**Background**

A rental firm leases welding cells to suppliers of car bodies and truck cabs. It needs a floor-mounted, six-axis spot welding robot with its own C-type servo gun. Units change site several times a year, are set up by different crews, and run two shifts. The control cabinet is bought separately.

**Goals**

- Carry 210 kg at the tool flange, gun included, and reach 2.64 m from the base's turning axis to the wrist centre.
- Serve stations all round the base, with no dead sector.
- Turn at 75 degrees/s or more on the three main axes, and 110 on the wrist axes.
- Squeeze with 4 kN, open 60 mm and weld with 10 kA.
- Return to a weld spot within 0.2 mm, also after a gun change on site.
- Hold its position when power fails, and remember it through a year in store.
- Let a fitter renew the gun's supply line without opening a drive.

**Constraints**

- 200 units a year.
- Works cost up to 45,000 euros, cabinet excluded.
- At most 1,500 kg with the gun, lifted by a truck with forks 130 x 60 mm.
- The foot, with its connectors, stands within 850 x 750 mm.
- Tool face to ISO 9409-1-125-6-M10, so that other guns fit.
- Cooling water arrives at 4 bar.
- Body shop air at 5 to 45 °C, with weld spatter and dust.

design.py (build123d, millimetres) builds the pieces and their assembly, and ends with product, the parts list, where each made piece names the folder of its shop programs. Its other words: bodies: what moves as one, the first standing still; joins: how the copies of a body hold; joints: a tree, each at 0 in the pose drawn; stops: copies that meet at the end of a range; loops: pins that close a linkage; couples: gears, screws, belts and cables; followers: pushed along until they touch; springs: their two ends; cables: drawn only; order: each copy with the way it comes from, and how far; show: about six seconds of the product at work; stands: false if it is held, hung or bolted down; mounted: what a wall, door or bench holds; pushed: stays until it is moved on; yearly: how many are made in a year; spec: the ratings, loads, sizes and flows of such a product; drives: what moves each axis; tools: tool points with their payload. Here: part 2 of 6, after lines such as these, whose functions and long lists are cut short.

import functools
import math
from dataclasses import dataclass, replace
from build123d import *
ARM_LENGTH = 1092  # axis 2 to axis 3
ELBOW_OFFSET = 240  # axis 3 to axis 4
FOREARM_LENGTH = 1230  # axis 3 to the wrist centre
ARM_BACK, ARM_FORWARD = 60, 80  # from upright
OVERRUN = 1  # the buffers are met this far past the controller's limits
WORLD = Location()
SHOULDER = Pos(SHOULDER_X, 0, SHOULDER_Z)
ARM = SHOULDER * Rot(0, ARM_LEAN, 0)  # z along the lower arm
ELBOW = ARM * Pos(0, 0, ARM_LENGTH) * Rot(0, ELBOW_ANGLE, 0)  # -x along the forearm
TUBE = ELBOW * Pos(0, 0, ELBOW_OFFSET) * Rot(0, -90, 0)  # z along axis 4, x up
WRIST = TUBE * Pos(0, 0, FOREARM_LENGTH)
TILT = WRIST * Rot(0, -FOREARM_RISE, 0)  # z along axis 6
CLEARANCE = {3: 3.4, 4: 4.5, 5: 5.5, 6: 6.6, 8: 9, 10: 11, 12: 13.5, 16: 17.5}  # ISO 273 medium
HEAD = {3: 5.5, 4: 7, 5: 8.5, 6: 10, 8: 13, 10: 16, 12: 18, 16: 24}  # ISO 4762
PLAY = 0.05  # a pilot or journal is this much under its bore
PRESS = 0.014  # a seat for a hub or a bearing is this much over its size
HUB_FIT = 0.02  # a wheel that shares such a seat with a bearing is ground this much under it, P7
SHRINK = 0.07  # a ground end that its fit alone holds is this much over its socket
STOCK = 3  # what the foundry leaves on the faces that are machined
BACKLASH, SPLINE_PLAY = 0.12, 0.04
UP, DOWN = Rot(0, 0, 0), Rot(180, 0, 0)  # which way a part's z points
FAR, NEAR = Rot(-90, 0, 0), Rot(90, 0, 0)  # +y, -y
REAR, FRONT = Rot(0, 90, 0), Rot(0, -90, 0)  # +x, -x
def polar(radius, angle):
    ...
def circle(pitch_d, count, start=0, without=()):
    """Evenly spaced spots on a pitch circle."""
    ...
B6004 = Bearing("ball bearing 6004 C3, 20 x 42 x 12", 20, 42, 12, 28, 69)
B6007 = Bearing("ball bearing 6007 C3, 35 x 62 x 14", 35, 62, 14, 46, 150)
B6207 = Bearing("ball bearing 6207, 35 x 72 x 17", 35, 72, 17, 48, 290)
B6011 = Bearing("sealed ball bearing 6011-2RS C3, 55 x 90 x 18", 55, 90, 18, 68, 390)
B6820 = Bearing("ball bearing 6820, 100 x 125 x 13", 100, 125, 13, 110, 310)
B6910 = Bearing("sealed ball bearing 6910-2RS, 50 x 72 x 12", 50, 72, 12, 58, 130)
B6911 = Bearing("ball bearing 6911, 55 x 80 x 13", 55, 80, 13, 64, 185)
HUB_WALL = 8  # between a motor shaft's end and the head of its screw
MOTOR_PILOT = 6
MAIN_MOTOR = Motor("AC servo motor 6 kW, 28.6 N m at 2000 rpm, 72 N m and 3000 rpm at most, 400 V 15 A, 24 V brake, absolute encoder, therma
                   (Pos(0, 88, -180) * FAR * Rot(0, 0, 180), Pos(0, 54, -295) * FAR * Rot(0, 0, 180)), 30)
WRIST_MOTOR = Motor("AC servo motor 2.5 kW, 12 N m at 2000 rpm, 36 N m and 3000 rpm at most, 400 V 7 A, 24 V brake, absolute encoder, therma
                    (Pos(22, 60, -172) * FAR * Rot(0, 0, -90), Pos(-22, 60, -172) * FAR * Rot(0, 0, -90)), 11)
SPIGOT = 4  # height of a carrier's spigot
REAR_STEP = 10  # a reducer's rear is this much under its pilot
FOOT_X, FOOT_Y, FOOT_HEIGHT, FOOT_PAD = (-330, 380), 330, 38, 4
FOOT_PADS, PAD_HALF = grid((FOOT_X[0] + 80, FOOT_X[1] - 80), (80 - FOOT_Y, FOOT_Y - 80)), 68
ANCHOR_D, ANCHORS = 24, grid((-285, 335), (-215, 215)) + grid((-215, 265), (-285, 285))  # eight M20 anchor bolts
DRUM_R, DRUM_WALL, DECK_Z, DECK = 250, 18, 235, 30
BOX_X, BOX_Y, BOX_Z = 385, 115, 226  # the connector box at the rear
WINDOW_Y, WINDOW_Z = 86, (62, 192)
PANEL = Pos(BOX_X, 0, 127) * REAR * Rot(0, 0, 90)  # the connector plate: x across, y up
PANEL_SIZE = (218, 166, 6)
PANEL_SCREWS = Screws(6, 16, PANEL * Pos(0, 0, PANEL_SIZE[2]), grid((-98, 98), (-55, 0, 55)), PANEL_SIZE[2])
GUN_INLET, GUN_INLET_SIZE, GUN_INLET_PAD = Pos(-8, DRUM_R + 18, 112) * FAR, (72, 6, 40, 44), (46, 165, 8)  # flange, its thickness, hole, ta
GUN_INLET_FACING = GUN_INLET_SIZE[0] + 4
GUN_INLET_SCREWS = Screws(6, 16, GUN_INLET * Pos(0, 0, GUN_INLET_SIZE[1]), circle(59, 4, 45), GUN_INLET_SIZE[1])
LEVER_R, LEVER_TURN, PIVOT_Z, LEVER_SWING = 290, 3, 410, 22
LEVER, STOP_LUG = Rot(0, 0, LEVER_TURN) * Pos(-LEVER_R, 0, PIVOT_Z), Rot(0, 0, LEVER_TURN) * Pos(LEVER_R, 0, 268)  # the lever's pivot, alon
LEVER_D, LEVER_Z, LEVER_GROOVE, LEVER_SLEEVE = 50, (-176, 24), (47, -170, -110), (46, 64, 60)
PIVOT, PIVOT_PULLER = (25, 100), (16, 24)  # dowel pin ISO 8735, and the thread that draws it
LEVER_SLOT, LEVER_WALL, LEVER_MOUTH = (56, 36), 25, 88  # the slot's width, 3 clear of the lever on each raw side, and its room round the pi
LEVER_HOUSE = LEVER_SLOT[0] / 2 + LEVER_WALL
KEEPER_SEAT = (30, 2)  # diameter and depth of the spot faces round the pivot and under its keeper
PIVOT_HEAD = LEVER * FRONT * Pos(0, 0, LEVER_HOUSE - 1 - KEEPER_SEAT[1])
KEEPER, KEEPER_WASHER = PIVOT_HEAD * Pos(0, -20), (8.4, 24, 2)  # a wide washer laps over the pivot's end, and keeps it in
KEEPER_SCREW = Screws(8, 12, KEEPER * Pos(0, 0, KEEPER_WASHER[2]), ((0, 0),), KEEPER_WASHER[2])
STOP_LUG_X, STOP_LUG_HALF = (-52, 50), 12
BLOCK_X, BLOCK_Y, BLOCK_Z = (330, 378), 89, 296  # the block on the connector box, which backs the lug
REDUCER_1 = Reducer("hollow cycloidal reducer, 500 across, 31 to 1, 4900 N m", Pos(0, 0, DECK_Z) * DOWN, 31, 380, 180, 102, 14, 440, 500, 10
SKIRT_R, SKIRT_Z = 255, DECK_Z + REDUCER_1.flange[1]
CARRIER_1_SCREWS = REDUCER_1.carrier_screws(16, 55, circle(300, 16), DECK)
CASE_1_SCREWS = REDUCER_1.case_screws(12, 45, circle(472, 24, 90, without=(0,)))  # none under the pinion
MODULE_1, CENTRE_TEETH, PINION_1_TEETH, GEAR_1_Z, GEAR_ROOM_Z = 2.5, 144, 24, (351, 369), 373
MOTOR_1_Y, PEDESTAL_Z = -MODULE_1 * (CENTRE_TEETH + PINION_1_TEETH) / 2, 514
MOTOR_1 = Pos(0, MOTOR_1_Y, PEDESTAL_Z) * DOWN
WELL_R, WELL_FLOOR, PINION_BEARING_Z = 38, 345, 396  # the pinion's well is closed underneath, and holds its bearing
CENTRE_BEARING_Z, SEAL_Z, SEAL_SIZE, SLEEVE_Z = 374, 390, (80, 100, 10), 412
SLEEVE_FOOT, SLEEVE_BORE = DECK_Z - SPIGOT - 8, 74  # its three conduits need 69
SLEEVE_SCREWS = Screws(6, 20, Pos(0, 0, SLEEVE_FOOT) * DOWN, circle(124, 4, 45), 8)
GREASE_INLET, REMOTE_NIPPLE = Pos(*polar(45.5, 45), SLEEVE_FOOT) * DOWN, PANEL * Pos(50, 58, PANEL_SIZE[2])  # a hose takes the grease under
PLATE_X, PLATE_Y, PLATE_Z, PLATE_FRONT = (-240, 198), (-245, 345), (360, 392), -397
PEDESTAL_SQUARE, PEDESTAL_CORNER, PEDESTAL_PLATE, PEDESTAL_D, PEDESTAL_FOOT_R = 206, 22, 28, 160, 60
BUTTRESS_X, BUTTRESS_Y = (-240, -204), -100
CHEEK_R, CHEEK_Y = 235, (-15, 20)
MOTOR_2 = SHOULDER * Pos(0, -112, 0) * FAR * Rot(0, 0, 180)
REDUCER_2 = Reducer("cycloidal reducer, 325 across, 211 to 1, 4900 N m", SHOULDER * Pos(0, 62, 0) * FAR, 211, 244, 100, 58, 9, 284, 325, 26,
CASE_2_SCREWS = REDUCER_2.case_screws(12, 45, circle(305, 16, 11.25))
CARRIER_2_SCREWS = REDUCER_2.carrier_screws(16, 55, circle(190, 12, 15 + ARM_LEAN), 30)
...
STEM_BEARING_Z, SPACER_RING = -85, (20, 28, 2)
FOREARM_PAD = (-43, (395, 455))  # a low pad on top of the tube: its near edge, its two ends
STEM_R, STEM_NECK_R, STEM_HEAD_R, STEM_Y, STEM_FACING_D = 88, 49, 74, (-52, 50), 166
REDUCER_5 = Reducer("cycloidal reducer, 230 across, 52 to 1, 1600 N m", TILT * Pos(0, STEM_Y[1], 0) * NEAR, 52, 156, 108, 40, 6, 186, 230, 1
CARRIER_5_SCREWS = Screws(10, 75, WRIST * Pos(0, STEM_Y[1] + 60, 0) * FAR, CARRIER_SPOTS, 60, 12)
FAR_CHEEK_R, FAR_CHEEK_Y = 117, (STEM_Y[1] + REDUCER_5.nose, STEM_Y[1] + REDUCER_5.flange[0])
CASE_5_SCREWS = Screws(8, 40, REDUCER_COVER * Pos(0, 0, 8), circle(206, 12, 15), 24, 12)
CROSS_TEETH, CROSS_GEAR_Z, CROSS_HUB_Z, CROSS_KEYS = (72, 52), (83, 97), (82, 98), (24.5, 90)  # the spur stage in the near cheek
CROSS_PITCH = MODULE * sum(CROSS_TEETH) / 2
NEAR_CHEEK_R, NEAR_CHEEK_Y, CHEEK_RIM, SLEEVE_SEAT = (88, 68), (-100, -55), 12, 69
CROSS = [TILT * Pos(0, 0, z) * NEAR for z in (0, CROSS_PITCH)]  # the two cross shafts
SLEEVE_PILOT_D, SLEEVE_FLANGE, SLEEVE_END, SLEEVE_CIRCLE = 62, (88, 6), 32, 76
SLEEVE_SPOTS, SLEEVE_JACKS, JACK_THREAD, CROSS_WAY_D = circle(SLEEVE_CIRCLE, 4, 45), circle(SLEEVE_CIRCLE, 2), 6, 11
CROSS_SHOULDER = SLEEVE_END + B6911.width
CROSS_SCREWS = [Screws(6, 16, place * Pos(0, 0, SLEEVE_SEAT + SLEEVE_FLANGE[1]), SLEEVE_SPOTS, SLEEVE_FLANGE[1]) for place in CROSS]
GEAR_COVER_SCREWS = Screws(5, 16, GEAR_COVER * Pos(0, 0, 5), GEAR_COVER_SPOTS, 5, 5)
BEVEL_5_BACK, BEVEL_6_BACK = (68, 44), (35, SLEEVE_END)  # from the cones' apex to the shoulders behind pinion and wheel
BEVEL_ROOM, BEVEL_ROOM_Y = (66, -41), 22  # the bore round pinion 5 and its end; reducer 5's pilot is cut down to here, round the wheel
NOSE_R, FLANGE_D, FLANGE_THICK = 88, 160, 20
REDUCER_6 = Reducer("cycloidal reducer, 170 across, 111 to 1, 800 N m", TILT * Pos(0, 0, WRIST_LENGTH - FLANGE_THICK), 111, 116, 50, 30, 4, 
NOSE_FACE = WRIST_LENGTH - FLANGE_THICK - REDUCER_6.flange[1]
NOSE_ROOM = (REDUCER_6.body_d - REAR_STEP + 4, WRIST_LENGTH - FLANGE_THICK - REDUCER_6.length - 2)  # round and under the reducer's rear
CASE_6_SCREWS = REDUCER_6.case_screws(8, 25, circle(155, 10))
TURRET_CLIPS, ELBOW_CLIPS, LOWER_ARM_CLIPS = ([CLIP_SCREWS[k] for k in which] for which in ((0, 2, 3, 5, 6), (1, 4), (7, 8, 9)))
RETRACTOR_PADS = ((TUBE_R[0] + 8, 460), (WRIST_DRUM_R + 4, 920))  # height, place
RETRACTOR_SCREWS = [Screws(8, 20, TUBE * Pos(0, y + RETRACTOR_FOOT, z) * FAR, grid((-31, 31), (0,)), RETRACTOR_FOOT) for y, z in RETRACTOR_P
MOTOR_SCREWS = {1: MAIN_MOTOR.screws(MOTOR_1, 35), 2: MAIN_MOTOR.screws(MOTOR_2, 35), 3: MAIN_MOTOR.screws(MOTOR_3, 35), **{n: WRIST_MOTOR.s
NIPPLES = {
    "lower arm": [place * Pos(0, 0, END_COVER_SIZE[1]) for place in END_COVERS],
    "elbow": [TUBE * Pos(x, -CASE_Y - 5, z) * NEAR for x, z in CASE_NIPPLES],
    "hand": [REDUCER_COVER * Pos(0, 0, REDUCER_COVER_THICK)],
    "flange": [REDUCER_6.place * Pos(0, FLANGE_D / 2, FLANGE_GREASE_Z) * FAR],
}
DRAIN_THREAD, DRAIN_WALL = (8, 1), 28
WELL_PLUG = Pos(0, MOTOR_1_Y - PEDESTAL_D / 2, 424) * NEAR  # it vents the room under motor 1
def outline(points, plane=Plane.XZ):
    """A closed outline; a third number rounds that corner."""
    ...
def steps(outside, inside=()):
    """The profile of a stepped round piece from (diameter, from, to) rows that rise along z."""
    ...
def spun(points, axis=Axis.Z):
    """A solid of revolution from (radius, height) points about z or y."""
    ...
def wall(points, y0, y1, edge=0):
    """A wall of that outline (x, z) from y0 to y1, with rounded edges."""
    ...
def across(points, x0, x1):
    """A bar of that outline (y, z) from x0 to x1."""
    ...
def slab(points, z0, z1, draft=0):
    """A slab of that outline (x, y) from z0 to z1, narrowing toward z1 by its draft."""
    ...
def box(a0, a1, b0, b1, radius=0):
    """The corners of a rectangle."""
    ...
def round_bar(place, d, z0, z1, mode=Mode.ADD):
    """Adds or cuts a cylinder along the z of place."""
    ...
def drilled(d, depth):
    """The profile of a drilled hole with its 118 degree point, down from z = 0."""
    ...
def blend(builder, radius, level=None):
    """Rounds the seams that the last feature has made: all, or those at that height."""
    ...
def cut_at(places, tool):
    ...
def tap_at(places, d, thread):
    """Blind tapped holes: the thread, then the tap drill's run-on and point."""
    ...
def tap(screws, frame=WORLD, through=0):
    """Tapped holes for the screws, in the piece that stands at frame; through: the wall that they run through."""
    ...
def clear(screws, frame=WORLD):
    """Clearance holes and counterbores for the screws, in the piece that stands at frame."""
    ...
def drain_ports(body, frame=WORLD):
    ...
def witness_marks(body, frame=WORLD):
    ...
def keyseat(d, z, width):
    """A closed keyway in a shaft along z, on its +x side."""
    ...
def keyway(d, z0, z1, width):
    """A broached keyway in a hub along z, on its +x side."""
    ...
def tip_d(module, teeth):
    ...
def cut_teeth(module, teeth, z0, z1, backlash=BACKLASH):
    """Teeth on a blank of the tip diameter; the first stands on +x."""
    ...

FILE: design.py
# ================================================================ castings; stock is what the foundry leaves on the faces that are machined
# Turret, elbow housing and tilting housing are moulded in stacked cores, whose boxes come apart at the sides; their upright walls are drawn without draft
def base_body(stock=0):
    with BuildPart() as body:
        add(slab(box(*FOOT_X, -FOOT_Y, FOOT_Y, 50), FOOT_PAD, FOOT_HEIGHT, 2))
        for x, y in FOOT_PADS:
            add(slab(box(x - PAD_HALF, x + PAD_HALF, y - PAD_HALF, y + PAD_HALF, 40), FOOT_PAD, -stock, 5))
        add(spun([(0, FOOT_HEIGHT - 5), (DRUM_R + 22, FOOT_HEIGHT - 5), (DRUM_R + 7, FOOT_HEIGHT + 12, 20), (DRUM_R, DECK_Z - 5, 14), (197, DECK_Z - 5), (194 - 0.6 * stock, DECK_Z + stock), (0, DECK_Z + stock)]))
        blend(body, 12)
        with PolarLocations(0, 4, 45):  # ribs
            add(slab(box(DRUM_R - 12, DRUM_R + 58, -22, 22, 14), FOOT_HEIGHT - 5, DECK_Z - 22, 2))
        add(slab(box(DRUM_R - 60, BOX_X - 4, -BOX_Y - 7, BOX_Y + 7, 12), FOOT_PAD + 2, BOX_Z, 2))
        with Locations(PANEL):
            add(slab(box(-PANEL_SIZE[0] / 2, PANEL_SIZE[0] / 2, -PANEL_SIZE[1] / 2, PANEL_SIZE[1] / 2, 8), -20, stock))
        add(slab(box(*BLOCK_X, -BLOCK_Y, BLOCK_Y, 12), BOX_Z - 5, BLOCK_Z, 2))
        depth = STOP_LUG.position.Z - BOX_Z + 5  # the lug's flanks lie as the lever does at its stops
        foot = STOP_LUG_HALF + depth * math.tan(math.radians(LEVER_SWING))
        with Locations(STOP_LUG):
            add(wall([(STOP_LUG_X[0], -depth), (STOP_LUG_X[1], -depth), (STOP_LUG_X[1], 0), (STOP_LUG_X[0] + 4, 0)], -foot, foot)
                & across([(-foot, -depth), (foot, -depth), (STOP_LUG_HALF, 0, 4), (-STOP_LUG_HALF, 0, 4)], *STOP_LUG_X))
        (x, y, _), (half, top, proud) = GUN_INLET.position, GUN_INLET_PAD
        add(slab(box(x - half, x + half, DRUM_R - 30, y + proud, 8), FOOT_HEIGHT - 5, top, 2))
    return body.part


def base_room(stock=0):
    ceiling = DECK_Z - DECK
    with BuildPart() as room:
        add(spun([(0, -60), (DRUM_R - 8, -60), (DRUM_R - DRUM_WALL, ceiling + 4, 14), (176, ceiling + 4), (173 - 0.75 * stock, ceiling - stock), (127 + 0.75 * stock, ceiling - stock), (124, ceiling + 4),
                  (REDUCER_1.spigot_d / 2 - stock, ceiling + 4), (REDUCER_1.spigot_d / 2 - stock, DECK_Z + 40), (0, DECK_Z + 40)]))
        add(slab(box(DRUM_R - 80, BOX_X - 26, 14 - BOX_Y, BOX_Y - 14, 12), -60, BOX_Z - 18, 1))
        with Locations(PANEL):
            add(slab(box(-WINDOW_Y, WINDOW_Y, *(z - PANEL.position.Z for z in WINDOW_Z), 10), -50, 50))
    return room.part


def make_base():
    with BuildPart() as base:
        add(base_body())
        add(base_room(), mode=Mode.SUBTRACT)
        add(spun(mouth(REDUCER_1.spigot_d, DECK_Z)), mode=Mode.SUBTRACT)
        cut_at([Pos(x, y) for x, y in ANCHORS], spun(box(0, ANCHOR_D / 2, -1, FOOT_HEIGHT + 1)))
        clear(CARRIER_1_SCREWS)
        tap(PANEL_SCREWS)
        round_bar(GUN_INLET, GUN_INLET_FACING, 0, GUN_INLET_PAD[2], Mode.SUBTRACT)
        round_bar(GUN_INLET, GUN_INLET_SIZE[2], -GUN_INLET_SIZE[3], 0, Mode.SUBTRACT)
        tap(GUN_INLET_SCREWS)
        witness_marks("base")
    return base.part


def mouth(d, z, way=1):
    """The lead-in of a bore whose mouth lies at height z and opens that way."""
    return [(0, z - way * 2), (d / 2 - 1, z - way * 2), (d / 2 + 2, z + way), (0, z + way)]


def motor_seat(motor, place, height, stock):
    """The square pad of a motor, height high."""
    with Locations(place):
        add(slab(box(-motor.square / 2 - 3, motor.square / 2 + 3, -motor.square / 2 - 3, motor.square / 2 + 3, 14), -stock, height))


def lever_slot():
    """Its ends lie as the lever does at its stops."""
    (width, room), depth, slope = LEVER_SLOT, PIVOT_Z - SKIRT_Z, math.tan(math.radians(LEVER_SWING))
    half = LEVER_D / 2 / math.cos(math.radians(LEVER_SWING))
    side = [(half + depth * slope, -depth), (room, (half - room) / slope), (room - 1, room, 8)]
    return across(side + [(-y, *more) for y, *more in side[::-1]], -width / 2, width / 2)


def turret_casting(stock=0):
    under, top = SKIRT_Z - stock, PLATE_Z[1]
    tx, tz, seat_2 = TRUNNION.X, TRUNNION.Z, REDUCER_2.place.position.Y - REDUCER_2.flange[1]
    motor_2 = MOTOR_2.position.Y
    with BuildPart() as turret:
        # the plate, on its round skirt
        add(slab([(PLATE_X[0], PLATE_Y[0], 12), (PLATE_X[1], PLATE_Y[0], 12), (PLATE_X[1], PLATE_Y[1], 12), (PLATE_FRONT, PLATE_Y[1], 12), (PLATE_FRONT, 2, 30), (PLATE_X[0], -100, 30)], *PLATE_Z))
        add(spun([(0, under), (SKIRT_R, under), (SKIRT_R, 378, 8), (0, 378)]))
        blend(turret, 6)
        with Locations((0, MOTOR_1_Y)):
            add(spun([(0, under), (PEDESTAL_FOOT_R - 1.36 * stock, under), (94, PLATE_Z[0], 6), (94, top - 2, 5), (PEDESTAL_D / 2, top - 2, 8), (PEDESTAL_D / 2, PEDESTAL_Z - 20), (0, PEDESTAL_Z - 20)]))
            add(slab(box(-PEDESTAL_SQUARE / 2, PEDESTAL_SQUARE / 2, -PEDESTAL_SQUARE / 2, PEDESTAL_SQUARE / 2, PEDESTAL_CORNER), PEDESTAL_Z - PEDESTAL_PLATE, PEDESTAL_Z + stock))
        blend(turret, 8)
        add(slab([(PLATE_X[1], 120), (PLATE_X[1], PLATE_Y[1], 12), (BOLSTER_X[1], PLATE_Y[1]), (BOLSTER_X[0], SKIRT_R - 25)], SKIRT_Z + STOCK, top - 20))  # the bolster
        blend(turret, 6, PLATE_Z[0])
        add(slab(box(SKIRT_R - 25, 292, -70, 40, 14), SKIRT_Z + 3, 370))  # the dog of the zero mark
        add(spun([(0, top - 5), (76, top - 5), (68, SEAL_Z + SEAL_SIZE[2]), (0, SEAL_Z + SEAL_SIZE[2])]))
        blend(turret, 6)
        # the cheek of axis 2, with its web, buttress, zero lug and buffer post
        with Locations(SHOULDER):
            add(spun([(0, CHEEK_Y[1]), (CHEEK_R - 4, CHEEK_Y[1]), (CHEEK_R, CHEEK_Y[1] - 4), (CHEEK_R, CHEEK_Y[0], 9), (184, CHEEK_Y[0] - 8, 12), (172, -64, 12), (148, -72, 6), (141, -100, 7), (127, -100, 4), (123, -85), (0, -85)], Axis.Y))
            with Locations(Rot(0, MARK_ANGLE, 0)):
                add(wall([(-42, CHEEK_R - 25), (42, CHEEK_R - 25), (36, MARK_R + 18, 8), (-36, MARK_R + 18, 8)], CHEEK_Y[0], 10))
        motor_seat(MAIN_MOTOR, MOTOR_2, 32, stock)
        blend(turret, 5)
        add(wall([(-458, 565), (-412, 460, 30), (-330, 434, 30), (-300, top - 10), (-112, top - 10), (-112, 600)], -42, 8, 8))
        blend(turret, 8, top)
        add(wall([(BUTTRESS_X[0], top - 10), (BUTTRESS_X[1], top - 10), (BUTTRESS_X[1], 590), (BUTTRESS_X[0], 570)], BUTTRESS_Y, -20, 8))
        blend(turret, 8)
        ends = [(place * Pos(along)).position for place, along in zip(ARM_BUFFERS, (ARM_BUFFER[0] / 2, -ARM_BUFFER[0] / 2))]
        feet = [end + (place.position - end) * ((end.Z - top + 10) / (end.Z - place.position.Z)) for place, end in zip(ARM_BUFFERS, ends)]
        add(wall([(feet[0].X, feet[0].Z), (feet[1].X, feet[1].Z), (ends[1].X, ends[1].Z, 4), (ends[0].X, ends[0].Z, 4)], 0, POST_Y + ARM_BUFFER[0] / 2 + 2))
        add(slab(POST_POCKET, PLATE_Z[0] - 1, top + 24, 3), mode=Mode.SUBTRACT)
        with Locations(LEVER):  # the stop lever's housing
            add(slab(box(-LEVER_HOUSE, LEVER_HOUSE, -LEVER_MOUTH, LEVER_MOUTH, LEVER_HOUSE - 3), SKIRT_Z + STOCK - PIVOT_Z, top - PIVOT_Z - 2))
            add(across([(-LEVER_HOUSE, top - PIVOT_Z - 10), (LEVER_HOUSE, top - PIVOT_Z - 10), (LEVER_HOUSE, LEVER_SLOT[1] + 14, 20), (-LEVER_HOUSE, LEVER_SLOT[1] + 14, 30)], -LEVER_HOUSE + 1, LEVER_HOUSE - 1))
            add(lever_slot(), mode=Mode.SUBTRACT)
        # the balancer's brackets: the near one runs on to the cheek, over an arch for the harness
        rear = [(204, top - 20), (206, 468, 20), (tx + 44, tz - 58), (tx, BRACKET_TOP)]
        add(wall([(82, top - 20), *rear, (-125, BRACKET_TOP), (-125, top - 20), (-82, top - 20), (-82, 582, 75), (82, 582, 75)], NEAR_WALL, NEAR_WALL + BRACKET, 7))
        back = FAR_WALL + BRACKET - 7
        gusset = across([(GUSSET_TOE, top - 20), (back, top - 20), (back, GUSSET_TOP), (FAR_WALL, GUSSET_TOP), (GUSSET_TOE, top)], *GUSSET_X)
        add(wall([(82, top - 20), *rear, (tx - 60, BRACKET_TOP, 20), (82, 520, 40)], FAR_WALL, FAR_WALL + BRACKET, 7) + gusset)
        blend(turret, 4, top)
        panel = [(104, top + 8, 8), (167, top + 8, 8), (169, 466, 12), (198, 508, 12), (202, 712, 26), (-60, 712, 20), (-60, 606, 10), (104, 606, 92)]
        add(wall(panel, NEAR_WALL - 8, NEAR_WALL + 8, 6), mode=Mode.SUBTRACT)
        with BuildSketch(Plane.XZ.offset(-NEAR_WALL - 9)):
            with Locations(*[(x, PAD_Z) for x in PAD_X]):
                SlotOverall(PAD_SIZE[1], PAD_SIZE[0], rotation=90)
        extrude(amount=11, taper=5)
        blend(turret, 3)
        for cap in CAPS:
            with Locations(cap):
                add(spun([(0, -BOSS), (BOSS_R - 3, -BOSS), (BOSS_R, 3 - BOSS), (BOSS_R, -3, 4), (CAP_SEAT_R, -3), (CAP_SEAT_R, stock), (0, stock)]))
            round_bar(cap, TRUNNION_BOSS_D - 2 * stock, -BOSS - 1, 10, Mode.SUBTRACT)
        # the gear room of axis 1, the centre bearing's and the seal's seats, the pinion's well
        pilot, bearing = REDUCER_1.body_d / 2 - REAR_STEP / 2 - stock, B6820.outer / 2 - stock
        seat = CENTRE_BEARING_Z + B6820.width
        relief = [(SEAL_SIZE[1] / 2 - stock, seat - stock)] if stock else [(B6820.land / 2 + 2, seat), (B6820.land / 2 + 2, seat + 2), (SEAL_SIZE[1] / 2, seat + 2)]
        add(spun([(0, under - 1), (pilot, under - 1), (pilot, SKIRT_Z + 10 - stock), (200, SKIRT_Z + 10 - stock), (197.5, GEAR_ROOM_Z - 5), (192, GEAR_ROOM_Z), (bearing, GEAR_ROOM_Z), (bearing, seat - stock),
                  *relief, (SEAL_SIZE[1] / 2 - stock, SLEEVE_Z), (0, SLEEVE_Z)]), mode=Mode.SUBTRACT)
        well, race = MAIN_MOTOR.pilot_d / 2, B6011.outer / 2 - stock
        step = [] if stock else [(well - STOCK, PEDESTAL_Z - 10), (well, PEDESTAL_Z - 10)]
        with BuildPart(mode=Mode.PRIVATE) as pinion_well:
            with Locations((0, MOTOR_1_Y)):
                add(spun([(0, under - 1), (WELL_R, under - 1), (WELL_R, PINION_BEARING_Z - 1 + stock), (race, PINION_BEARING_Z - 1 + stock), (race, PINION_BEARING_Z + B6011.width + 1 - stock / 3),
                          (well - STOCK, PINION_BEARING_Z + B6011.width + 4), *step, (well - stock, PEDESTAL_Z + 5), (0, PEDESTAL_Z + 5)]))
            add(spun(box(pilot - 0.5, 2 * SKIRT_R, under - 2, WELL_FLOOR)), mode=Mode.SUBTRACT)
        add(pinion_well.part, mode=Mode.SUBTRACT)
        # the seats of reducer and motor 2
        with Locations(SHOULDER):
            flange, pilot, motor = REDUCER_2.flange_d / 2 + 2.5 - stock, REDUCER_2.body_d / 2, MAIN_MOTOR.pilot_d / 2 - stock
            step = [] if stock else [(pilot, seat_2), (pilot, seat_2 - 20), (pilot - STOCK, seat_2 - 20)]
            add(spun([(0, CHEEK_Y[1] + 1), (flange, CHEEK_Y[1] + 1), (flange, seat_2 + stock), *(step or [(pilot - STOCK, seat_2 + stock)]), (pilot - STOCK, -55), (pilot - STOCK - 2, -57), (motor, -57), (motor, motor_2 - 5), (0, motor_2 - 5)], Axis.Y), mode=Mode.SUBTRACT)
    return turret.part


def make_turret():
    with BuildPart() as turret:
        add(turret_casting())
        for motor in (MOTOR_1, MOTOR_2):
            cut_at([motor], spun(mouth(MAIN_MOTOR.pilot_d, 0, -1)))
        cut_at(CAPS, spun(mouth(TRUNNION_BOSS_D, 0)))
        cut_at([REDUCER_2.place], spun(mouth(REDUCER_2.pilot[0], -REDUCER_2.flange[1])))
        cut_at([Pos(0, 0, GEAR_ROOM_Z)], spun(mouth(B6820.outer, 0, -1)))
        for place in (PIVOT_HEAD, KEEPER):
            round_bar(place, KEEPER_SEAT[0], 0, KEEPER_SEAT[1] + 1, Mode.SUBTRACT)
        for screws in (CASE_1_SCREWS, CASE_2_SCREWS, MOTOR_SCREWS[2], *CAP_SCREWS, MARK_SCREWS[0], KEEPER_SCREW, *TURRET_CLIPS, *POCKET_SCREWS):
            tap(screws)
        tap(MOTOR_SCREWS[1], through=PEDESTAL_PLATE)
        tap_at(PAD_THREADS, 8, 16)
        tap_at(ARM_BUFFERS, ARM_BUFFER[2], ARM_BUFFER[3] + 3)
        cut_at([PIVOT_HEAD * Pos(0, 0, 1)], spun(drilled(PIVOT[0], PIVOT[1] + 2)))
        cut_at([Pos(0, 0, SKIRT_Z)], spun(mouth(REDUCER_1.pilot[0], 0, -1)))
        round_bar(WELL_PLUG, DRAIN_THREAD[0], -DRAIN_WALL - 1, 1, Mode.SUBTRACT)
        drain_ports("turret")
        witness_marks("turret")
    return turret.part


def beam(inset, z0, z1):
    """The lower arm's beam, or the room in it; its flanks lean 2 degrees from the parting."""
    x0, x1, y0, y1 = ARM_X[0] + inset, ARM_X[1] - inset, ARM_Y[0] + inset, ARM_Y[1] - inset
    lean, corner = 2, ARM_CORNER - inset
    return slab([(x0 + lean, y0, corner), (x1 - lean, y0, corner), (x1, ARM_MID), (x1 - lean, y1, corner), (x0 + lean, y1, corner), (x0, ARM_MID)], z0, z1)


def drafted(points, y0, y1, draft=2):
    """A lug on the lower arm, of that outline (x, z) at y0, narrowing toward y1."""
    return slab(points, -y0, -y1, draft).moved(NEAR)


def arm_body(stock=0):
    face_2, face_3 = (ARM.inverse() * REDUCER_2.place).position.Y, (ELBOW.inverse() * REDUCER_3.place).position.Y
    with BuildPart() as arm:
        add(beam(0, 70, ARM_LENGTH - 62))
        add(spun([(0, ARM_Y[0]), (HUB_R - 2, ARM_Y[0], 10), (HUB_R, ARM_MID), (HUB_R - 2, ARM_Y[1], 20), (0, ARM_Y[1])], Axis.Y))
        with Locations((0, 0, ARM_LENGTH)):
            add(spun([(0, HEAD_Y), (HEAD_R - 3, HEAD_Y, 6), (HEAD_R, ARM_MID), (HEAD_R - 2, ARM_Y[1], 20), (0, ARM_Y[1])], Axis.Y))
        # the pad of the zero mark, and the rib beside it
        add(drafted([(-118, 196, 10), (-8, 196, 10), (6, 304, 14), (-108, 288, 22)], ARM_Y[0] + 3, 24, 25))
        blend(arm, 14)
        add(drafted([(58, 196, 8), (100, 196, 8), (100, 262, 14), (48, 294, 8)], ARM_Y[0] + 3, 33, 30))
        blend(arm, 14)
        # the axis 3 stop block, the balancer's crank and the forward stop lug
        flank = [polar(STOP_R + reach, STOP_HALF) for reach in (-12, 32)]
        block = [(way * across, ARM_LENGTH - down, 4) for way in (-1, 1) for down, across in flank[::-way]]
        add(drafted(block, ARM_Y[0] + 3, STOP_Y - ELBOW_BUFFER[1] / 2, 1))
        blend(arm, 5)
        for crank, lug in ((CRANK_Y[0], CRANK_Y[0]), (CRANK_Y[1] - 7, ARM_Y[1] - 20)):
            with Locations(Rot(0, CRANK_ANGLE, 0)):
                add(drafted([(HUB_R - 40, -EYE_R), (CRANK_R + EYE_R, -EYE_R, 30), (CRANK_R + EYE_R, EYE_R, EYE_R - 1), (HUB_R - 40, EYE_R)], ARM_MID, crank))
            with Locations(Rot(0, ARM_FORWARD + OVERRUN + LUG_ANGLE, 0)):
                add(drafted([(-80, -90), (-40, -POST_R - 46, 24), (0, -POST_R - 50, 6), (0, -90)], ARM_MID, lug))
        with Locations(Rot(0, CRANK_ANGLE, 0)):
            half, floor = CRANK_POCKET
            add(drafted(box(HUB_R - 3, CRANK_R + 30, -half, half, half - 3), ARM_Y[0] - 1, floor, 3), mode=Mode.SUBTRACT)
        with Locations(ARM.inverse() * CRANK * Pos(0, -TRUNNION.Y, 0)):
            add(spun([(0, ARM_MID), (32, ARM_MID), (24, CRANK_Y[1] + stock), (0, CRANK_Y[1] + stock)], Axis.Y))
        # the recesses for the two carriers
        for z, reducer, face, front in ((0, REDUCER_2, face_2, ARM_Y[0]), (ARM_LENGTH, REDUCER_3, face_3, HEAD_Y)):
            radius = reducer.carrier_d / 2 + 4
            with Locations((0, 0, z)):
                add(spun([(0, front - 1), (radius + 3, front - 1), (radius + 1, face - STOCK), *([] if stock else [(radius, face - STOCK), (radius, face)]), (0, face - stock)], Axis.Y), mode=Mode.SUBTRACT)
    return arm.part


def arm_room(stock=0):
    with BuildPart() as room:
        add(beam(ARM_WALL, DISH_R + 26, ARM_LENGTH - DISH_R - 26))
        round_bar(Pos(0, CABLE_WAY_Y, 0), CABLE_WAY_D, DISH_R - 30, ARM_LENGTH - DISH_R + 30)
        for x, z in CORE_HOLES:
            with Locations((x, 0, z)):
                add(spun([(0, ARM_Y[0] - 30), (CORE_HOLE_D / 2 - 1, ARM_Y[0] - 30), (CORE_HOLE_D / 2 + 1, ARM_Y[0] + 30), (0, ARM_Y[0] + 30)], Axis.Y))
        for z, screws, reducer in ((0, CARRIER_2_SCREWS, REDUCER_2), (ARM_LENGTH, CARRIER_3_SCREWS, REDUCER_3)):
            floor, bore, land = (ARM.inverse() * screws.seat).position.Y, reducer.spigot_d / 2 - stock, math.hypot(*screws.spots[0]) + 15
            with Locations((0, 0, z)):
                add(spun([(0, floor - screws.grip - STOCK - 1), (bore, floor - screws.grip - STOCK - 1), (bore, floor + stock), (land, floor + stock), (land + 1, floor - 2),
                          (DISH_R, floor - 2, 4), (DISH_R + 2, ARM_Y[1]), (DISH_R + 1, ARM_Y[1] + 30), (0, ARM_Y[1] + 30)], Axis.Y))
    return room.part


def make_lower_arm():
    with BuildPart() as arm:
        add(arm_body())
        add(arm_room(), mode=Mode.SUBTRACT)
        for reducer, screws in ((REDUCER_2, CARRIER_2_SCREWS), (REDUCER_3, CARRIER_3_SCREWS)):
            cut_at([ARM.inverse() * reducer.place], spun(mouth(reducer.spigot_d, 0, -1)))
            cut_at([ARM.inverse() * screws.seat], spun(mouth(reducer.spigot_d, 0)))
            clear(screws, ARM)
        round_bar(ARM.inverse() * CRANK * FAR, PIN_D, -BALL_WIDTH / 2 - PIN_SOCKET, 0, Mode.SUBTRACT)
        cut_at([ARM.inverse() * CRANK * FAR], spun(mouth(PIN_D, -BALL_WIDTH / 2)))
        tap(PIN_SCREW, ARM, through=CRANK_Y[1] - PIN_SOCKET - CRANK_POCKET[1])
        for screws in (MARK_SCREWS[1], *END_COVER_SCREWS):
            tap(screws, ARM)
        for screws in LOWER_ARM_CLIPS:
            tap(screws, ARM, through=ARM_WALL)
        witness_marks("lower arm", ARM)
    return arm.part


def case_outline(inset=0):
    """The gear case across axis 4: (up, across)."""
    top, side, bottom = CASE_TOP - inset, CASE_Y - inset, CASE_BOTTOM + inset
    knee, flat = bottom + 22 + inset / 6, 70 - inset
    return [(top, -side, 35 - inset / 4), (top, side, 35 - inset / 4), (knee, side, 20), (bottom, flat, 40), (bottom, -flat, 40), (knee, -side, 20)]

def elbow_casting(stock=0):
    along, seat, recess = ELBOW.inverse() * TUBE, ELBOW_Y[1] + stock, RECESS_Y + MOTOR_FLANGE_SIZE[1] - stock
    with BuildPart() as case:
        add(slab(case_outline(), CASE_REAR - stock, CASE_FRONT))
        fillet(case.edges().group_by(Axis.Z)[-1], 18)
        round_bar(WORLD, 2 * ROOT_R, CASE_ROOM, ROOT + stock)
        blend(case, 8)
        add(slab(box(CASE_BOTTOM - 5, PLATE_BOTTOM, -CASE_Y - 5, CASE_Y + 5), CASE_REAR - 10, CASE_REAR + 3), mode=Mode.SUBTRACT)
        for x, z in CASE_NIPPLES:
            for shift, d in ((0, 26), (20, 18)):
                with Locations(Pos(x + shift, -CASE_Y, z) * NEAR):
                    add(spun([(0, -4), (d / 2 + 2, -4), (d / 2, 5 - shift / 20, 2), (0, 5 - shift / 20)]))
    with BuildPart() as gear_room:
        add(slab(case_outline(CASE_WALL), CASE_REAR - 10, CASE_ROOM))
        fillet(gear_room.edges().group_by(Axis.Z)[-1], 6)
        spigot = ROOT_SPIGOT_D / 2 - stock
        wheels = WHEEL_ROOM_D / 2 - stock
        add(spun([(0, CASE_REAR - 10), (wheels, CASE_REAR - 10), (wheels, CASE_SEAT - stock), (41, CASE_SEAT - stock), (41, ROOT - ROOT_SOCKET + stock), (spigot, ROOT - ROOT_SOCKET + stock), (spigot, ROOT + 10), (0, ROOT + 10)]))
    with BuildPart() as elbow:
        add(spun([(0, recess), (RECESS_R - stock, recess), (RECESS_R - stock, RECESS_Y - 6 - 2.8 * (STOCK - stock)), (RECESS_R + 2, ELBOW_Y[0], 4), (ELBOW_R - 1, ELBOW_Y[0], 6), (ELBOW_R, FLARE_Y - 14, 20),
                  (FLARE_R, FLARE_Y, 6), (FLARE_R, seat), (0, seat)], Axis.Y))
        add(wall(box(-80, 80, FLARE_TOP, FLARE_R + 1), FLARE_Y - 22, seat + 1), mode=Mode.SUBTRACT)
        with Locations(along):
            add(case.part)
        under = ELBOW_OFFSET + CASE_BOTTOM
        front, rear, throat, cove = 10 - CASE_FRONT, -CASE_REAR - 3, ELBOW_OFFSET + PLATE_BOTTOM - SADDLE_THROAT, FLARE_R + 2 + HAUNCH_COVE
        with BuildPart(mode=Mode.PRIVATE) as saddle:
            add(wall([(front, under + 44), (front, under - 46, 30), (-146, 20), (-55, throat), (rear, throat, SADDLE_THROAT), (rear, under + 44)], *SADDLE_Y))
            add(across([(ELBOW_Y[1], 0), (SADDLE_Y[1], 0), (SADDLE_Y[1], under), (ELBOW_Y[1], under - HAUNCH, 14)], front, 0), mode=Mode.SUBTRACT)
            add(spun([(0, ELBOW_Y[0]), (ELBOW_R - 5, ELBOW_Y[0]), (ELBOW_R - 5, ELBOW_Y[1]), (cove, ELBOW_Y[1], HAUNCH_COVE), (cove, CASE_Y), (0, CASE_Y)], Axis.Y), mode=Mode.SUBTRACT)
        add(saddle.part)
        with BuildPart(mode=Mode.PRIVATE) as sump:
            add(slab(box(*SUMP_X, *SUMP_Y, 14), ELBOW_OFFSET, SUMP_FLOOR, 1))
            fillet(sump.edges().group_by(Axis.Z)[0], 8)
        add(sump.part, mode=Mode.SUBTRACT)
        for place, way in ELBOW_STOPS:  # the buffers' lugs reach over the reducer's flange
            face, rim = way * ELBOW_BUFFER[2], STOP_R + ELBOW_BUFFER[0] / 2
            with BuildPart(mode=Mode.PRIVATE) as lug:
                add(wall([(face, -145), (face, -rim, 4), (face + way * 26, 6 - rim, 8), (face + way * 58, -125)], FLARE_Y - 18, STOP_Y + ELBOW_BUFFER[1] / 2))
                round_bar(FAR, 2 * FLARE_R + 6, ELBOW_Y[1] - 3, 60, Mode.SUBTRACT)
            with Locations(ELBOW.inverse() * place):
                add(lug.part)
        with Locations(along):
            add(gear_room.part, mode=Mode.SUBTRACT)
        pilot, bore = REDUCER_3.pilot[0] / 2, MOTOR_FLANGE_PILOT[0] / 2 - stock
        step = [] if stock else [(pilot, seat - 20), (pilot - STOCK, seat - 20)]
        add(spun([(0, seat + 1), (pilot - stock, seat + 1), *step, (pilot - STOCK, RECESS_Y + 44, 10), (bore, RECESS_Y + 44), (bore, recess - 1), (0, recess - 1)], Axis.Y), mode=Mode.SUBTRACT)
    return elbow.part


def make_elbow_housing():
    along = ELBOW.inverse() * TUBE
    with BuildPart() as elbow:
        add(elbow_casting())
        cut_at([ELBOW.inverse() * MOTOR_FLANGE], spun(mouth(MOTOR_FLANGE_PILOT[0], MOTOR_FLANGE_SIZE[1], -1)))
        round_bar(along * Pos(*MOTOR_SPOTS[4]), B6004.outer, CASE_ROOM - 1, CASE_ROOM + B6004.width + 1, Mode.SUBTRACT)
        cut_at([along], spun(mouth(ROOT_SPIGOT_D, ROOT)))
        cut_at([ELBOW.inverse() * REDUCER_3.place], spun(mouth(REDUCER_3.pilot[0], -REDUCER_3.flange[1])))
        clear(ROOT_SCREWS, ELBOW)
        for screws in (CASE_3_SCREWS, MOTOR_FLANGE_SCREWS, MOTOR_PLATE_SCREWS, *BUFFER_SCREWS, *ELBOW_CLIPS):
            tap(screws, ELBOW)
        cut_at([along * Pos(x, y, CASE_REAR) * DOWN for x, y in DOWELS], spun(drilled(DOWEL_SIZE[0], DOWEL_SIZE[1] / 2 + 1)))
        cut_at([ELBOW.inverse() * place for place in NIPPLES["elbow"]], spun(box(0, 3, -28, 1)))
        witness_marks("elbow", ELBOW)
    return elbow.part


def forearm_body(stock=0):
    end, spigot = FOREARM_END + stock, ROOT_SPIGOT_D / 2 - PLAY / 2 + stock
    with BuildPart() as body:
        revolve(outline([(0, ROOT - ROOT_SPIGOT - stock), (spigot, ROOT - ROOT_SPIGOT - stock), (spigot, ROOT - stock), (ROOT_R, ROOT - stock), (ROOT_R, ROOT + 14, 10), (TUBE_R[0] + 2, ROOT + 62, 120),
                         (TUBE_R[0] - 1, 420), (TUBE_R[1], 812, 30), (WRIST_DRUM_R, 846, 38), (WRIST_DRUM_R, end), (0, end)]))
        for y, z in RETRACTOR_PADS:
            add(drafted(box(-47, 47, z - 17, z + 17, 14), y - 32, y, 5))
        blend(body, 4)
        add(drafted(box(TUBE_R[0] - 22, TUBE_R[0] + 2, *FOREARM_PAD[1], 5), 0, FOREARM_PAD[0], 3))
    return body.part


def forearm_room(stock=0):
    seat, bearing, pilot = ROOT - ROOT_SPIGOT + B6011.width, (B6011.outer - PRESS) / 2 - stock, REDUCER_4.body_d / 2
    step = [] if stock else [(pilot - STOCK, FOREARM_END - 19), (pilot, FOREARM_END - 19)]
    return spun([(0, ROOT - 70), (bearing, ROOT - 70), (bearing, seat - stock), (38, seat - stock), (38, ROOT + 36, 6), (TUBE_R[0] - TUBE_WALL, ROOT + 70, 20), (TUBE_R[1] - TUBE_WALL, 822, 30),
                 (pilot - STOCK, 858, 24), *step, (pilot - stock, FOREARM_END + 70), (0, FOREARM_END + 70)])


def make_forearm():
    with BuildPart() as forearm:
        add(forearm_body())
        add(forearm_room(), mode=Mode.SUBTRACT)
        add(spun(mouth(B6011.outer, ROOT - ROOT_SPIGOT, -1)), mode=Mode.SUBTRACT)
        add(spun(mouth(REDUCER_4.body_d, FOREARM_END)), mode=Mode.SUBTRACT)
        tap(ROOT_SCREWS, TUBE)
        tap(CASE_4_SCREWS, TUBE)
        for screws in RETRACTOR_SCREWS:
            tap(screws, TUBE)
        witness_marks("forearm", TUBE)
    return forearm.part


def stem_body(stock=0):
    face, (near, far) = STEM_FACE - FOREARM_LENGTH, STEM_Y
    with BuildPart() as stem:
        add(spun([(0, face - stock), (STEM_R, face - stock), (STEM_R, face + 24, 6), (62, face + 44, 30), (STEM_NECK_R, face + 84, 90), (STEM_NECK_R, -30), (0, -30)]))
        add(spun([(0, near - STOCK), (STEM_HEAD_R - 4 - STOCK, near - STOCK), (STEM_HEAD_R, near + 4, 4), (STEM_HEAD_R + 3, far + STOCK), (0, far + STOCK)], Axis.Y))
        blend(stem, 8)
        if not stock:
            round_bar(NEAR, STEM_FACING_D, -near, 10 - near, Mode.SUBTRACT)
            round_bar(FAR, STEM_FACING_D, far, far + 10, Mode.SUBTRACT)
    return stem.part


def stem_room(stock=0):
    face, (near, far) = STEM_FACE - FOREARM_LENGTH, STEM_Y
    with BuildPart() as hollow:
        room, bearing, seat = REDUCER_5.spigot_d / 2, (B6911.outer - PRESS) / 2 - stock, -SLEEVE_END - stock
        step = [] if stock else [(room - STOCK, BEVEL_ROOM_Y), (room, BEVEL_ROOM_Y)]
        add(spun([(0, near - 10), (bearing, near - 10), (bearing, seat), (35, seat), (35, -27), (room - STOCK, -27, 8), *step, (room - stock, far + 10), (0, far + 10)], Axis.Y))
        bore, seat, (d, end) = B6207.outer / 2 - stock, STEM_BEARING_Z + B6207.width - stock, BEVEL_ROOM
        step = [] if stock else [(d / 2, seat), (d / 2, end)]
        add(spun([(0, face - 10), (bore, face - 10), (bore, seat), *step, (d / 2 - 2, end if step else seat), (d / 2 - 2, -20), (0, -20)]))
    return hollow.part


def make_wrist_body():
    with BuildPart() as stem:
        add(stem_body())
        add(stem_room(), mode=Mode.SUBTRACT)
        add(spun(mouth(B6207.outer, STEM_FACE - FOREARM_LENGTH, -1)), mode=Mode.SUBTRACT)
        add(spun(mouth(B6911.outer, STEM_Y[0], -1), Axis.Y), mode=Mode.SUBTRACT)
        add(spun(mouth(REDUCER_5.spigot_d, STEM_Y[1]), Axis.Y), mode=Mode.SUBTRACT)
        tap(CARRIER_4_SCREWS, WRIST)
        tap(CARRIER_5_SCREWS, WRIST)
        drain_ports("wrist", WRIST)
        witness_marks("wrist", WRIST)
    return stem.part


def egg(inset, plane):
    """The near cheek round its two gears: the large end at the origin, the small one up the plane's y."""
    large, small = (r - inset for r in NEAR_CHEEK_R)
    lean = math.degrees(math.asin((large - small) / CROSS_PITCH))
    (ax, ay), (bx, by) = polar(large, lean), polar(small, lean)
    with BuildSketch(plane) as sketch:
        with BuildLine():
            ThreePointArc((-ax, ay), (0, -large), (ax, ay))
            Line((ax, ay), (bx, CROSS_PITCH + by))
            ThreePointArc((bx, CROSS_PITCH + by), (0, CROSS_PITCH + small), (-bx, CROSS_PITCH + by))
            Line((-bx, CROSS_PITCH + by), (-ax, ay))
        make_face()
    return sketch.sketch


def fork_casting(stock=0):
    (outer, inner), cross = NEAR_CHEEK_Y, [TILT.inverse() * place for place in CROSS]
    with BuildPart() as near_cheek:
        extrude(egg(0, Plane.XZ.offset(-inner)), inner - outer + stock, dir=(0, -1, 0))
        fillet(near_cheek.edges().group_by(Axis.Y)[-1], 8)
    with BuildPart() as fork:
        add(near_cheek.part)
        add(spun([(0, 112), (50, 112, 10), (NOSE_R, 150, 20), (NOSE_R, NOSE_FACE + stock), (0, NOSE_FACE + stock)]))
        blend(fork, 8)
        with Locations((0, 0, CROSS_PITCH)):
            add(spun([(0, inner - 8), (44, inner - 8), (44, 42, 16), (0, 42)], Axis.Y))
        blend(fork, 8)
        add(spun([(0, FAR_CHEEK_Y[0]), (FAR_CHEEK_R, FAR_CHEEK_Y[0], 6), (FAR_CHEEK_R, FAR_CHEEK_Y[1] + stock), (0, FAR_CHEEK_Y[1] + stock)], Axis.Y))
        x, z = polar(FAR_CHEEK_R - 3, 20)
        add(wall([(-x, z), (x, z), (62, NOSE_FACE - 6, 20), (-62, NOSE_FACE - 6, 20)], FAR_CHEEK_Y[0] + 1, FAR_CHEEK_Y[1] - 5, 8))
        # the gear room, with a pad for each bearing sleeve
        extrude(egg(CHEEK_RIM + STOCK, Plane.XZ.offset(SLEEVE_SEAT - 3)), 50, dir=(0, -1, 0), mode=Mode.SUBTRACT)
        if not stock:
            extrude(egg(CHEEK_RIM, Plane.XZ.offset(CROSS_GEAR_Z[0] - 3)), 50, dir=(0, -1, 0), mode=Mode.SUBTRACT)
        add(wall(box(-40, 40, CROSS_PITCH + 20, CROSS_PITCH + 58), -SLEEVE_SEAT - STOCK, 5 - SLEEVE_SEAT))  # the floor rises over reducer 6
        for place in cross:
            round_bar(place, SLEEVE_FLANGE[0] + 2, SLEEVE_SEAT - 5, SLEEVE_SEAT + STOCK)
            if not stock:
                round_bar(place, SLEEVE_FLANGE[0] + 6, SLEEVE_SEAT, SLEEVE_SEAT + STOCK + 1, Mode.SUBTRACT)
        pilot = SLEEVE_PILOT_D / 2
        round_bar(cross[0], SLEEVE_PILOT_D - 2 * stock, -inner - 1, SLEEVE_SEAT + 5, Mode.SUBTRACT)
        cut_at(cross[1:], spun([(0, -28), (pilot + 1, -28, 8), (pilot + 1, CROSS_SHOULDER - 2), (pilot - stock, CROSS_SHOULDER - 2), (pilot - stock, SLEEVE_SEAT + 5), (0, SLEEVE_SEAT + 5)]))
        # the seats of the axis 5 and 6 reducers
        round_bar(FAR, REDUCER_5.body_d - 2 * stock, FAR_CHEEK_Y[0] - 1, FAR_CHEEK_Y[1] + 5, Mode.SUBTRACT)
        pilot, room = REDUCER_6.body_d / 2, NOSE_ROOM[0] / 2 - stock
        add(spun([(0, CROSS_PITCH), (26, CROSS_PITCH), (26, NOSE_ROOM[1] + stock), (room, NOSE_ROOM[1] + stock), (room, NOSE_FACE - 19 + stock), (pilot - stock, NOSE_FACE - 19 + stock),
                  (pilot - stock, NOSE_FACE + 5), (0, NOSE_FACE + 5)]), mode=Mode.SUBTRACT)
    return fork.part


def make_tilting_housing():
    with BuildPart() as fork:
        add(fork_casting())
        add(spun(mouth(REDUCER_6.body_d, NOSE_FACE)), mode=Mode.SUBTRACT)
        add(spun(mouth(REDUCER_5.body_d, FAR_CHEEK_Y[1]), Axis.Y), mode=Mode.SUBTRACT)
        for screws in (CASE_5_SCREWS, CASE_6_SCREWS, GEAR_COVER_SCREWS, CROSS_SCREWS[1]):
            tap(screws, TILT)
        tap(CROSS_SCREWS[0], TILT, through=SLEEVE_SEAT + NEAR_CHEEK_Y[1])
        for place in CROSS:
            cut_at([TILT.inverse() * place], spun(mouth(SLEEVE_PILOT_D, SLEEVE_SEAT)))
        drain_ports("hand", TILT)
        witness_marks("hand", TILT)
    return fork.part


# ================================================================ the cable sleeve of axis 1, which keeps the harness out of the grease
SLEEVE_FLANGE_PROFILE = steps([(140, SLEEVE_FOOT, DECK_Z - SPIGOT), (REDUCER_1.bore - PLAY, DECK_Z - SPIGOT, DECK_Z + 16)], [(SEAL_SIZE[0], SLEEVE_FOOT, DECK_Z + 16)])
CABLE_SLEEVE_PROFILE = steps([(SEAL_SIZE[0] + SHRINK, SLEEVE_FOOT, DECK_Z + 16), (SEAL_SIZE[0], DECK_Z + 16, SLEEVE_Z)], [(SLEEVE_BORE, SLEEVE_FOOT, SLEEVE_Z)])


def make_sleeve_flange():
    with BuildPart() as flange:
        revolve(outline(SLEEVE_FLANGE_PROFILE))
        clear(SLEEVE_SCREWS)
        round_bar(GREASE_INLET, 6, SLEEVE_FOOT - DECK_Z - 17, 1, Mode.SUBTRACT)  # M6 for the grease hose
    return flange.part


def make_cable_sleeve():
    with BuildPart() as sleeve:
        revolve(outline(CABLE_SLEEVE_PROFILE))
    return sleeve.part


# ================================================================ the end stop of axis 1
LEVER_PROFILE, LEVER_BORE = steps([(LEVER_D, *LEVER_Z)]), PIVOT[0] + 0.5  # loose, so that it swings dry


def make_stop_lever():
    with BuildPart() as lever:
        revolve(outline(LEVER_PROFILE))
        neck(*LEVER_GROOVE)
        round_bar(REAR, LEVER_BORE, -LEVER_D, LEVER_D, Mode.SUBTRACT)
    return lever.part


# ================================================================ gears and shafts
@dataclass(frozen=True)
class Gear:
    """A spur gear: its teeth, its turned blank and its keyway (bore, from, to, width)."""

    module: float
    teeth: int
    face: tuple
    profile: list
    keyway: tuple


def motor_bore(motor, end):
    """A hub's bore on a motor's shaft, the wall that its screw draws against the shaft's end, and the screw's well."""
    seat = motor.shaft + HUB_WALL
    well = [(HEAD[motor.end_screw] + 2, seat, end)] if end > seat else []
    return [(motor.shaft_d, HUB_START, motor.shaft), (CLEARANCE[motor.end_screw], motor.shaft, seat), *well]


def pinion(motor, module, teeth, face, hub_d, behind=(), before=()):
    """A pinion on a motor's shaft; face is measured from the motor's flange. One that stands far out has a bearing seat behind or before its teeth."""
    end = before[-1][2] if before else max(face[1], motor.shaft + HUB_WALL)
    outside = [(hub_d, HUB_START, behind[0][1] if behind else face[0]), *behind, (tip_d(module, teeth), *face), *(before or ([(hub_d, face[1], end)] if end > face[1] else []))]
    return Gear(module, teeth, face, steps(outside, motor_bore(motor, end)), (motor.shaft_d, HUB_START, motor.shaft - 3, motor.key))


def wheel(teeth, face, behind, before, inside, bore, key=6):
    """A wheel of the wrist drive, with its hubs behind and before the teeth."""
    return Gear(MODULE, teeth, face, steps([*behind, (tip_d(MODULE, teeth), *face), *before], inside), (bore, inside[0][1], inside[-1][2], key))


HUB_START, ROOT_BEARING_Z, PLATE_BEARING_Z, CORE_BEARING_Z = MOTOR_PILOT + 2, ROOT - ROOT_SPIGOT, CASE_REAR - B6004.width, GEAR_Z[6][1] + SPACER_RING[2]
CORE_SHOULDER, MIDDLE_SHOULDER, WHEEL_6_START = CORE_BEARING_Z + B6004.width, GEAR_Z[4][0] + B6007.width, CASE_REAR + SPACER_RING[2]
PINION_FACES = {1: (PEDESTAL_Z - GEAR_1_Z[1] - 1, PEDESTAL_Z - GEAR_1_Z[0] + 1), **{n: tuple(z - MOTOR_FACE for z in GEAR_Z[n]) for n in GEAR_Z}}
PINION_1_SEAT, PINION_4_SEAT = PEDESTAL_Z - PINION_BEARING_Z, CASE_ROOM - MOTOR_FACE  # the shoulders that their bearings stand on
PINION_1_NECK = (52, PINION_1_SEAT + 5, PINION_FACES[1][0])  # room for the hob
PINIONS = {1: pinion(MAIN_MOTOR, MODULE_1, PINION_1_TEETH, PINION_FACES[1], 52, behind=[(B6011.bore + PRESS, PINION_1_SEAT - B6011.width, PINION_1_SEAT), (62, PINION_1_SEAT, PINION_FACES[1][0])]),
           4: pinion(WRIST_MOTOR, MODULE, PINION_TEETH[4], PINION_FACES[4], 40, before=[(B6004.land - 1, PINION_FACES[4][1], PINION_4_SEAT), (B6004.bore + PRESS, PINION_4_SEAT, PINION_4_SEAT + B6004.width)]),
           5: pinion(WRIST_MOTOR, MODULE, PINION_TEETH[5], PINION_FACES[5], 40), 6: pinion(WRIST_MOTOR, MODULE, PINION_TEETH[6], PINION_FACES[6], 36)}
PULLER_THREAD, WHEEL_PULLERS = 8, circle(110, 2, 90)  # in wheels 4 and 5
WHEELS = {4: wheel(WHEEL_TEETH[4], GEAR_Z[4], [], [(70, GEAR_Z[4][1], ROOT_BEARING_Z - 2), (66, ROOT_BEARING_Z - 2, ROOT_BEARING_Z)],
                   [(B6007.outer - PRESS, GEAR_Z[4][0], MIDDLE_SHOULDER + 1), (B6011.bore - HUB_FIT, MIDDLE_SHOULDER + 1, ROOT_BEARING_Z)], B6011.bore),
          5: wheel(WHEEL_TEETH[5], GEAR_Z[5], [(54, CORE_BEARING_Z, GEAR_Z[5][0])], [(45, GEAR_Z[5][1], GEAR_Z[4][0])],
                   [(B6004.outer - PRESS, CORE_BEARING_Z, CORE_SHOULDER + 1), (B6007.bore - HUB_FIT, CORE_SHOULDER + 1, GEAR_Z[4][0])], B6007.bore, 5),
          6: wheel(WHEEL_TEETH[6], GEAR_Z[6], [(36, WHEEL_6_START, GEAR_Z[6][0])], [], [(B6004.bore - HUB_FIT, WHEEL_6_START, GEAR_Z[6][1])], B6004.bore)}
CROSS_GEARS = [wheel(teeth, CROSS_GEAR_Z, [(40, CROSS_HUB_Z[0], CROSS_GEAR_Z[0])], [(40, CROSS_GEAR_Z[1], CROSS_HUB_Z[1])], [(B6004.bore - HUB_FIT, *CROSS_HUB_Z)], B6004.bore) for teeth in CROSS_TEETH]


def neck(d, z0, z1):
    """Turns a shaft down to that diameter, between two heights."""
    add(spun(box(d / 2, d, z0, z1)), mode=Mode.SUBTRACT)


def spur_gear(gear, pullers=(), relief=None, ways=()):
    with BuildPart() as part:
        revolve(outline(gear.profile))
        if relief:
            neck(*relief)
        for spots, d in ((pullers, PULLER_THREAD), (ways, CROSS_WAY_D)):
            for spot in spots:
                round_bar(Pos(*spot), d, *gear.face, Mode.SUBTRACT)
        keyway(*gear.keyway)
        cut_teeth(gear.module, gear.teeth, *gear.face)
    return part.part


def make_pinion_1():
    return spur_gear(PINIONS[1], relief=PINION_1_NECK)


def make_pinion_4():
    return spur_gear(PINIONS[4])


def make_pinion_5():
    return spur_gear(PINIONS[5])


def make_pinion_6():
    return spur_gear(PINIONS[6])


def make_wheel_4():
    return spur_gear(WHEELS[4], WHEEL_PULLERS)


def make_wheel_5():
    return spur_gear(WHEELS[5], WHEEL_PULLERS)


def make_wheel_6():
    return spur_gear(WHEELS[6])


def cross_holes(k):
    start = round(45 - (CROSS[k].inverse() * CROSS_SHAFTS[k]).orientation.Z, 1)
    return {"pullers": circle(SLEEVE_CIRCLE, 2, start + 45), "ways": circle(SLEEVE_CIRCLE, 4, start)}


def make_large_cross_gear():
    return spur_gear(CROSS_GEARS[0], **cross_holes(0))


def make_small_cross_gear():
    return spur_gear(CROSS_GEARS[1], **cross_holes(1))


# The wrist carries its two bevel pinions on stubs, in bearings of its own. The long shafts join them on sliding splines: they may grow with heat, and the wrist draws off as a whole
NEEDLE, THRUST, COUPLING = (17, 23, 12), (17, 30, 4), 30  # the core stub's needle and thrust bearings; how far the outer shaft enters its reducer
BEVEL_BORES = {"pinion 5": 30, "wheel 5": 20, "pinion 6": 14, "wheel 6": 17}
BEVEL_SHIMS = {"pinion 5": 42, "wheel 5": 28, "pinion 6": 28, "wheel 6": 24}  # outside
STUB_SHIM = (62, B6910.outer - 0.2, 1)  # between reducer 4's spigot and the stub's bearings: it is peeled until they have 0.05 of end float
MIDDLE_SPLINE, CORE_SPLINE = (1.25, 28), (0.8, 18)  # module, teeth
STEM_SHOULDER, CORE_TIP, SLEEVE_TOP = FOREARM_LENGTH + STEM_BEARING_Z, FOREARM_LENGTH - BEVEL_6_BACK[0], SLEEVE_SEAT + SLEEVE_FLANGE[1]
STUB_Z, PINION_5_BACK = (STEM_FACE + SPIGOT + STUB_SHIM[2], CORE_TIP - THRUST[2]), FOREARM_LENGTH - BEVEL_5_BACK[0]
MIDDLE_SPLINE_Z, CORE_SPLINE_Z = (STUB_Z[0] + 2, MIDDLE_SHAFT_Z[1]), (CORE_SHAFT_Z[1] - 24, CORE_SHAFT_Z[1])
MIDDLE_NECK, CORE_NECK = (31.5, MIDDLE_SPLINE_Z[0] - 22, MIDDLE_SPLINE_Z[0]), (12.3, CORE_SPLINE_Z[1], CORE_SPLINE_Z[1] + 16)  # room for the hob
STUB_RELIEF, CORE_SOCKET = (39, MIDDLE_SPLINE_Z[1] + 2, MIDDLE_SPLINE_Z[1] + 8), (27, 32)  # room for the broach; how deep the core shaft is broached and drilled
NEEDLE_Z = (CORE_NECK[2] + 4, STUB_Z[1] - NEEDLE[2])
OUTER_SHAFT_PROFILE = steps([(B6011.bore + PRESS, OUTER_SHAFT_Z[0], ROOT_BEARING_Z + B6011.width), (OUTER_TUBE[0], ROOT_BEARING_Z + B6011.width, OUTER_SHAFT_Z[1] - COUPLING - 1),
                             (B6011.bore - PLAY, OUTER_SHAFT_Z[1] - COUPLING - 1, OUTER_SHAFT_Z[1])], [(OUTER_TUBE[1], *OUTER_SHAFT_Z)])
MIDDLE_SHAFT_PROFILE = steps([(B6007.bore + PRESS, MIDDLE_SHAFT_Z[0], MIDDLE_SHOULDER), (MIDDLE_TUBE[0], MIDDLE_SHOULDER, MIDDLE_NECK[1]), (tip_d(*MIDDLE_SPLINE), MIDDLE_NECK[1], MIDDLE_SHAFT_Z[1])],
                             [(MIDDLE_TUBE[1], *MIDDLE_SHAFT_Z)])
MIDDLE_STUB_PROFILE = steps([(B6910.bore + PRESS, STUB_Z[0], STUB_Z[0] + B6910.width), (54, STUB_Z[0] + B6910.width, STUB_Z[0] + 42), (42, STUB_Z[0] + 42, STEM_SHOULDER),
                             (B6207.bore + PRESS, STEM_SHOULDER, PINION_5_BACK - 0.5), (BEVEL_BORES["pinion 5"] + PRESS, PINION_5_BACK - 0.5, STUB_Z[1])],
                            [(MIDDLE_SPLINE[0] * (MIDDLE_SPLINE[1] - 2), STUB_Z[0], STUB_RELIEF[2]), (MIDDLE_TUBE[1], STUB_RELIEF[2], NEEDLE_Z[0]), (NEEDLE[1] - PRESS, NEEDLE_Z[0], NEEDLE_Z[0] + NEEDLE[2]),
                             (19, NEEDLE_Z[0] + NEEDLE[2], NEEDLE_Z[1]), (NEEDLE[1] - PRESS, NEEDLE_Z[1], STUB_Z[1])])
CORE_SHAFT_PROFILE = steps([(B6004.bore + PRESS, CORE_SHAFT_Z[0], CORE_SHOULDER), (CORE_D, CORE_SHOULDER, CORE_SHAFT_Z[1])])
CORE_STUB_PROFILE = steps([(tip_d(*CORE_SPLINE), CORE_SPLINE_Z[0], CORE_NECK[2]), (CORE_D, CORE_NECK[2], NEEDLE_Z[0] - 0.1), (NEEDLE[0], NEEDLE_Z[0] - 0.1, CORE_TIP), (BEVEL_BORES["pinion 6"] + PRESS, CORE_TIP, CORE_TIP + 15)])
CROSS_SHAFT_PROFILE = steps([(BEVEL_BORES["wheel 6"] + PRESS, 17, SLEEVE_END + 0.5), (B6004.bore + PRESS, SLEEVE_END + 0.5, SLEEVE_TOP), (26, SLEEVE_TOP, CROSS_HUB_Z[0]), (B6004.bore + PRESS, *CROSS_HUB_Z)])
SHAFT_KEYS = {"outer": [(B6011.bore, z, 6) for z in OUTER_KEYS], "middle": [(B6007.bore, MIDDLE_KEY, 5)], "middle stub": [(BEVEL_BORES["pinion 5"], PINION_5_BACK + 8, 6)],  # seat, place, width
              "core": [(B6004.bore, CORE_KEY, 6)], "core stub": [(BEVEL_BORES["pinion 6"], CORE_TIP + 7.5, 5)], "cross": [(BEVEL_BORES["wheel 6"], CROSS_KEYS[0], 5), (B6004.bore, CROSS_KEYS[1], 6)]}


def keyed_shaft(profile, keys):
    with BuildPart() as shaft:
        revolve(outline(profile))
        for key in keys:
            keyseat(*key)
    return shaft.part


def make_outer_shaft():
    return keyed_shaft(OUTER_SHAFT_PROFILE, SHAFT_KEYS["outer"])


def make_middle_shaft():
    with BuildPart() as shaft:
        add(keyed_shaft(MIDDLE_SHAFT_PROFILE, SHAFT_KEYS["middle"]))
        neck(*MIDDLE_NECK)
        cut_teeth(*MIDDLE_SPLINE, *MIDDLE_SPLINE_Z, SPLINE_PLAY)
    return shaft.part
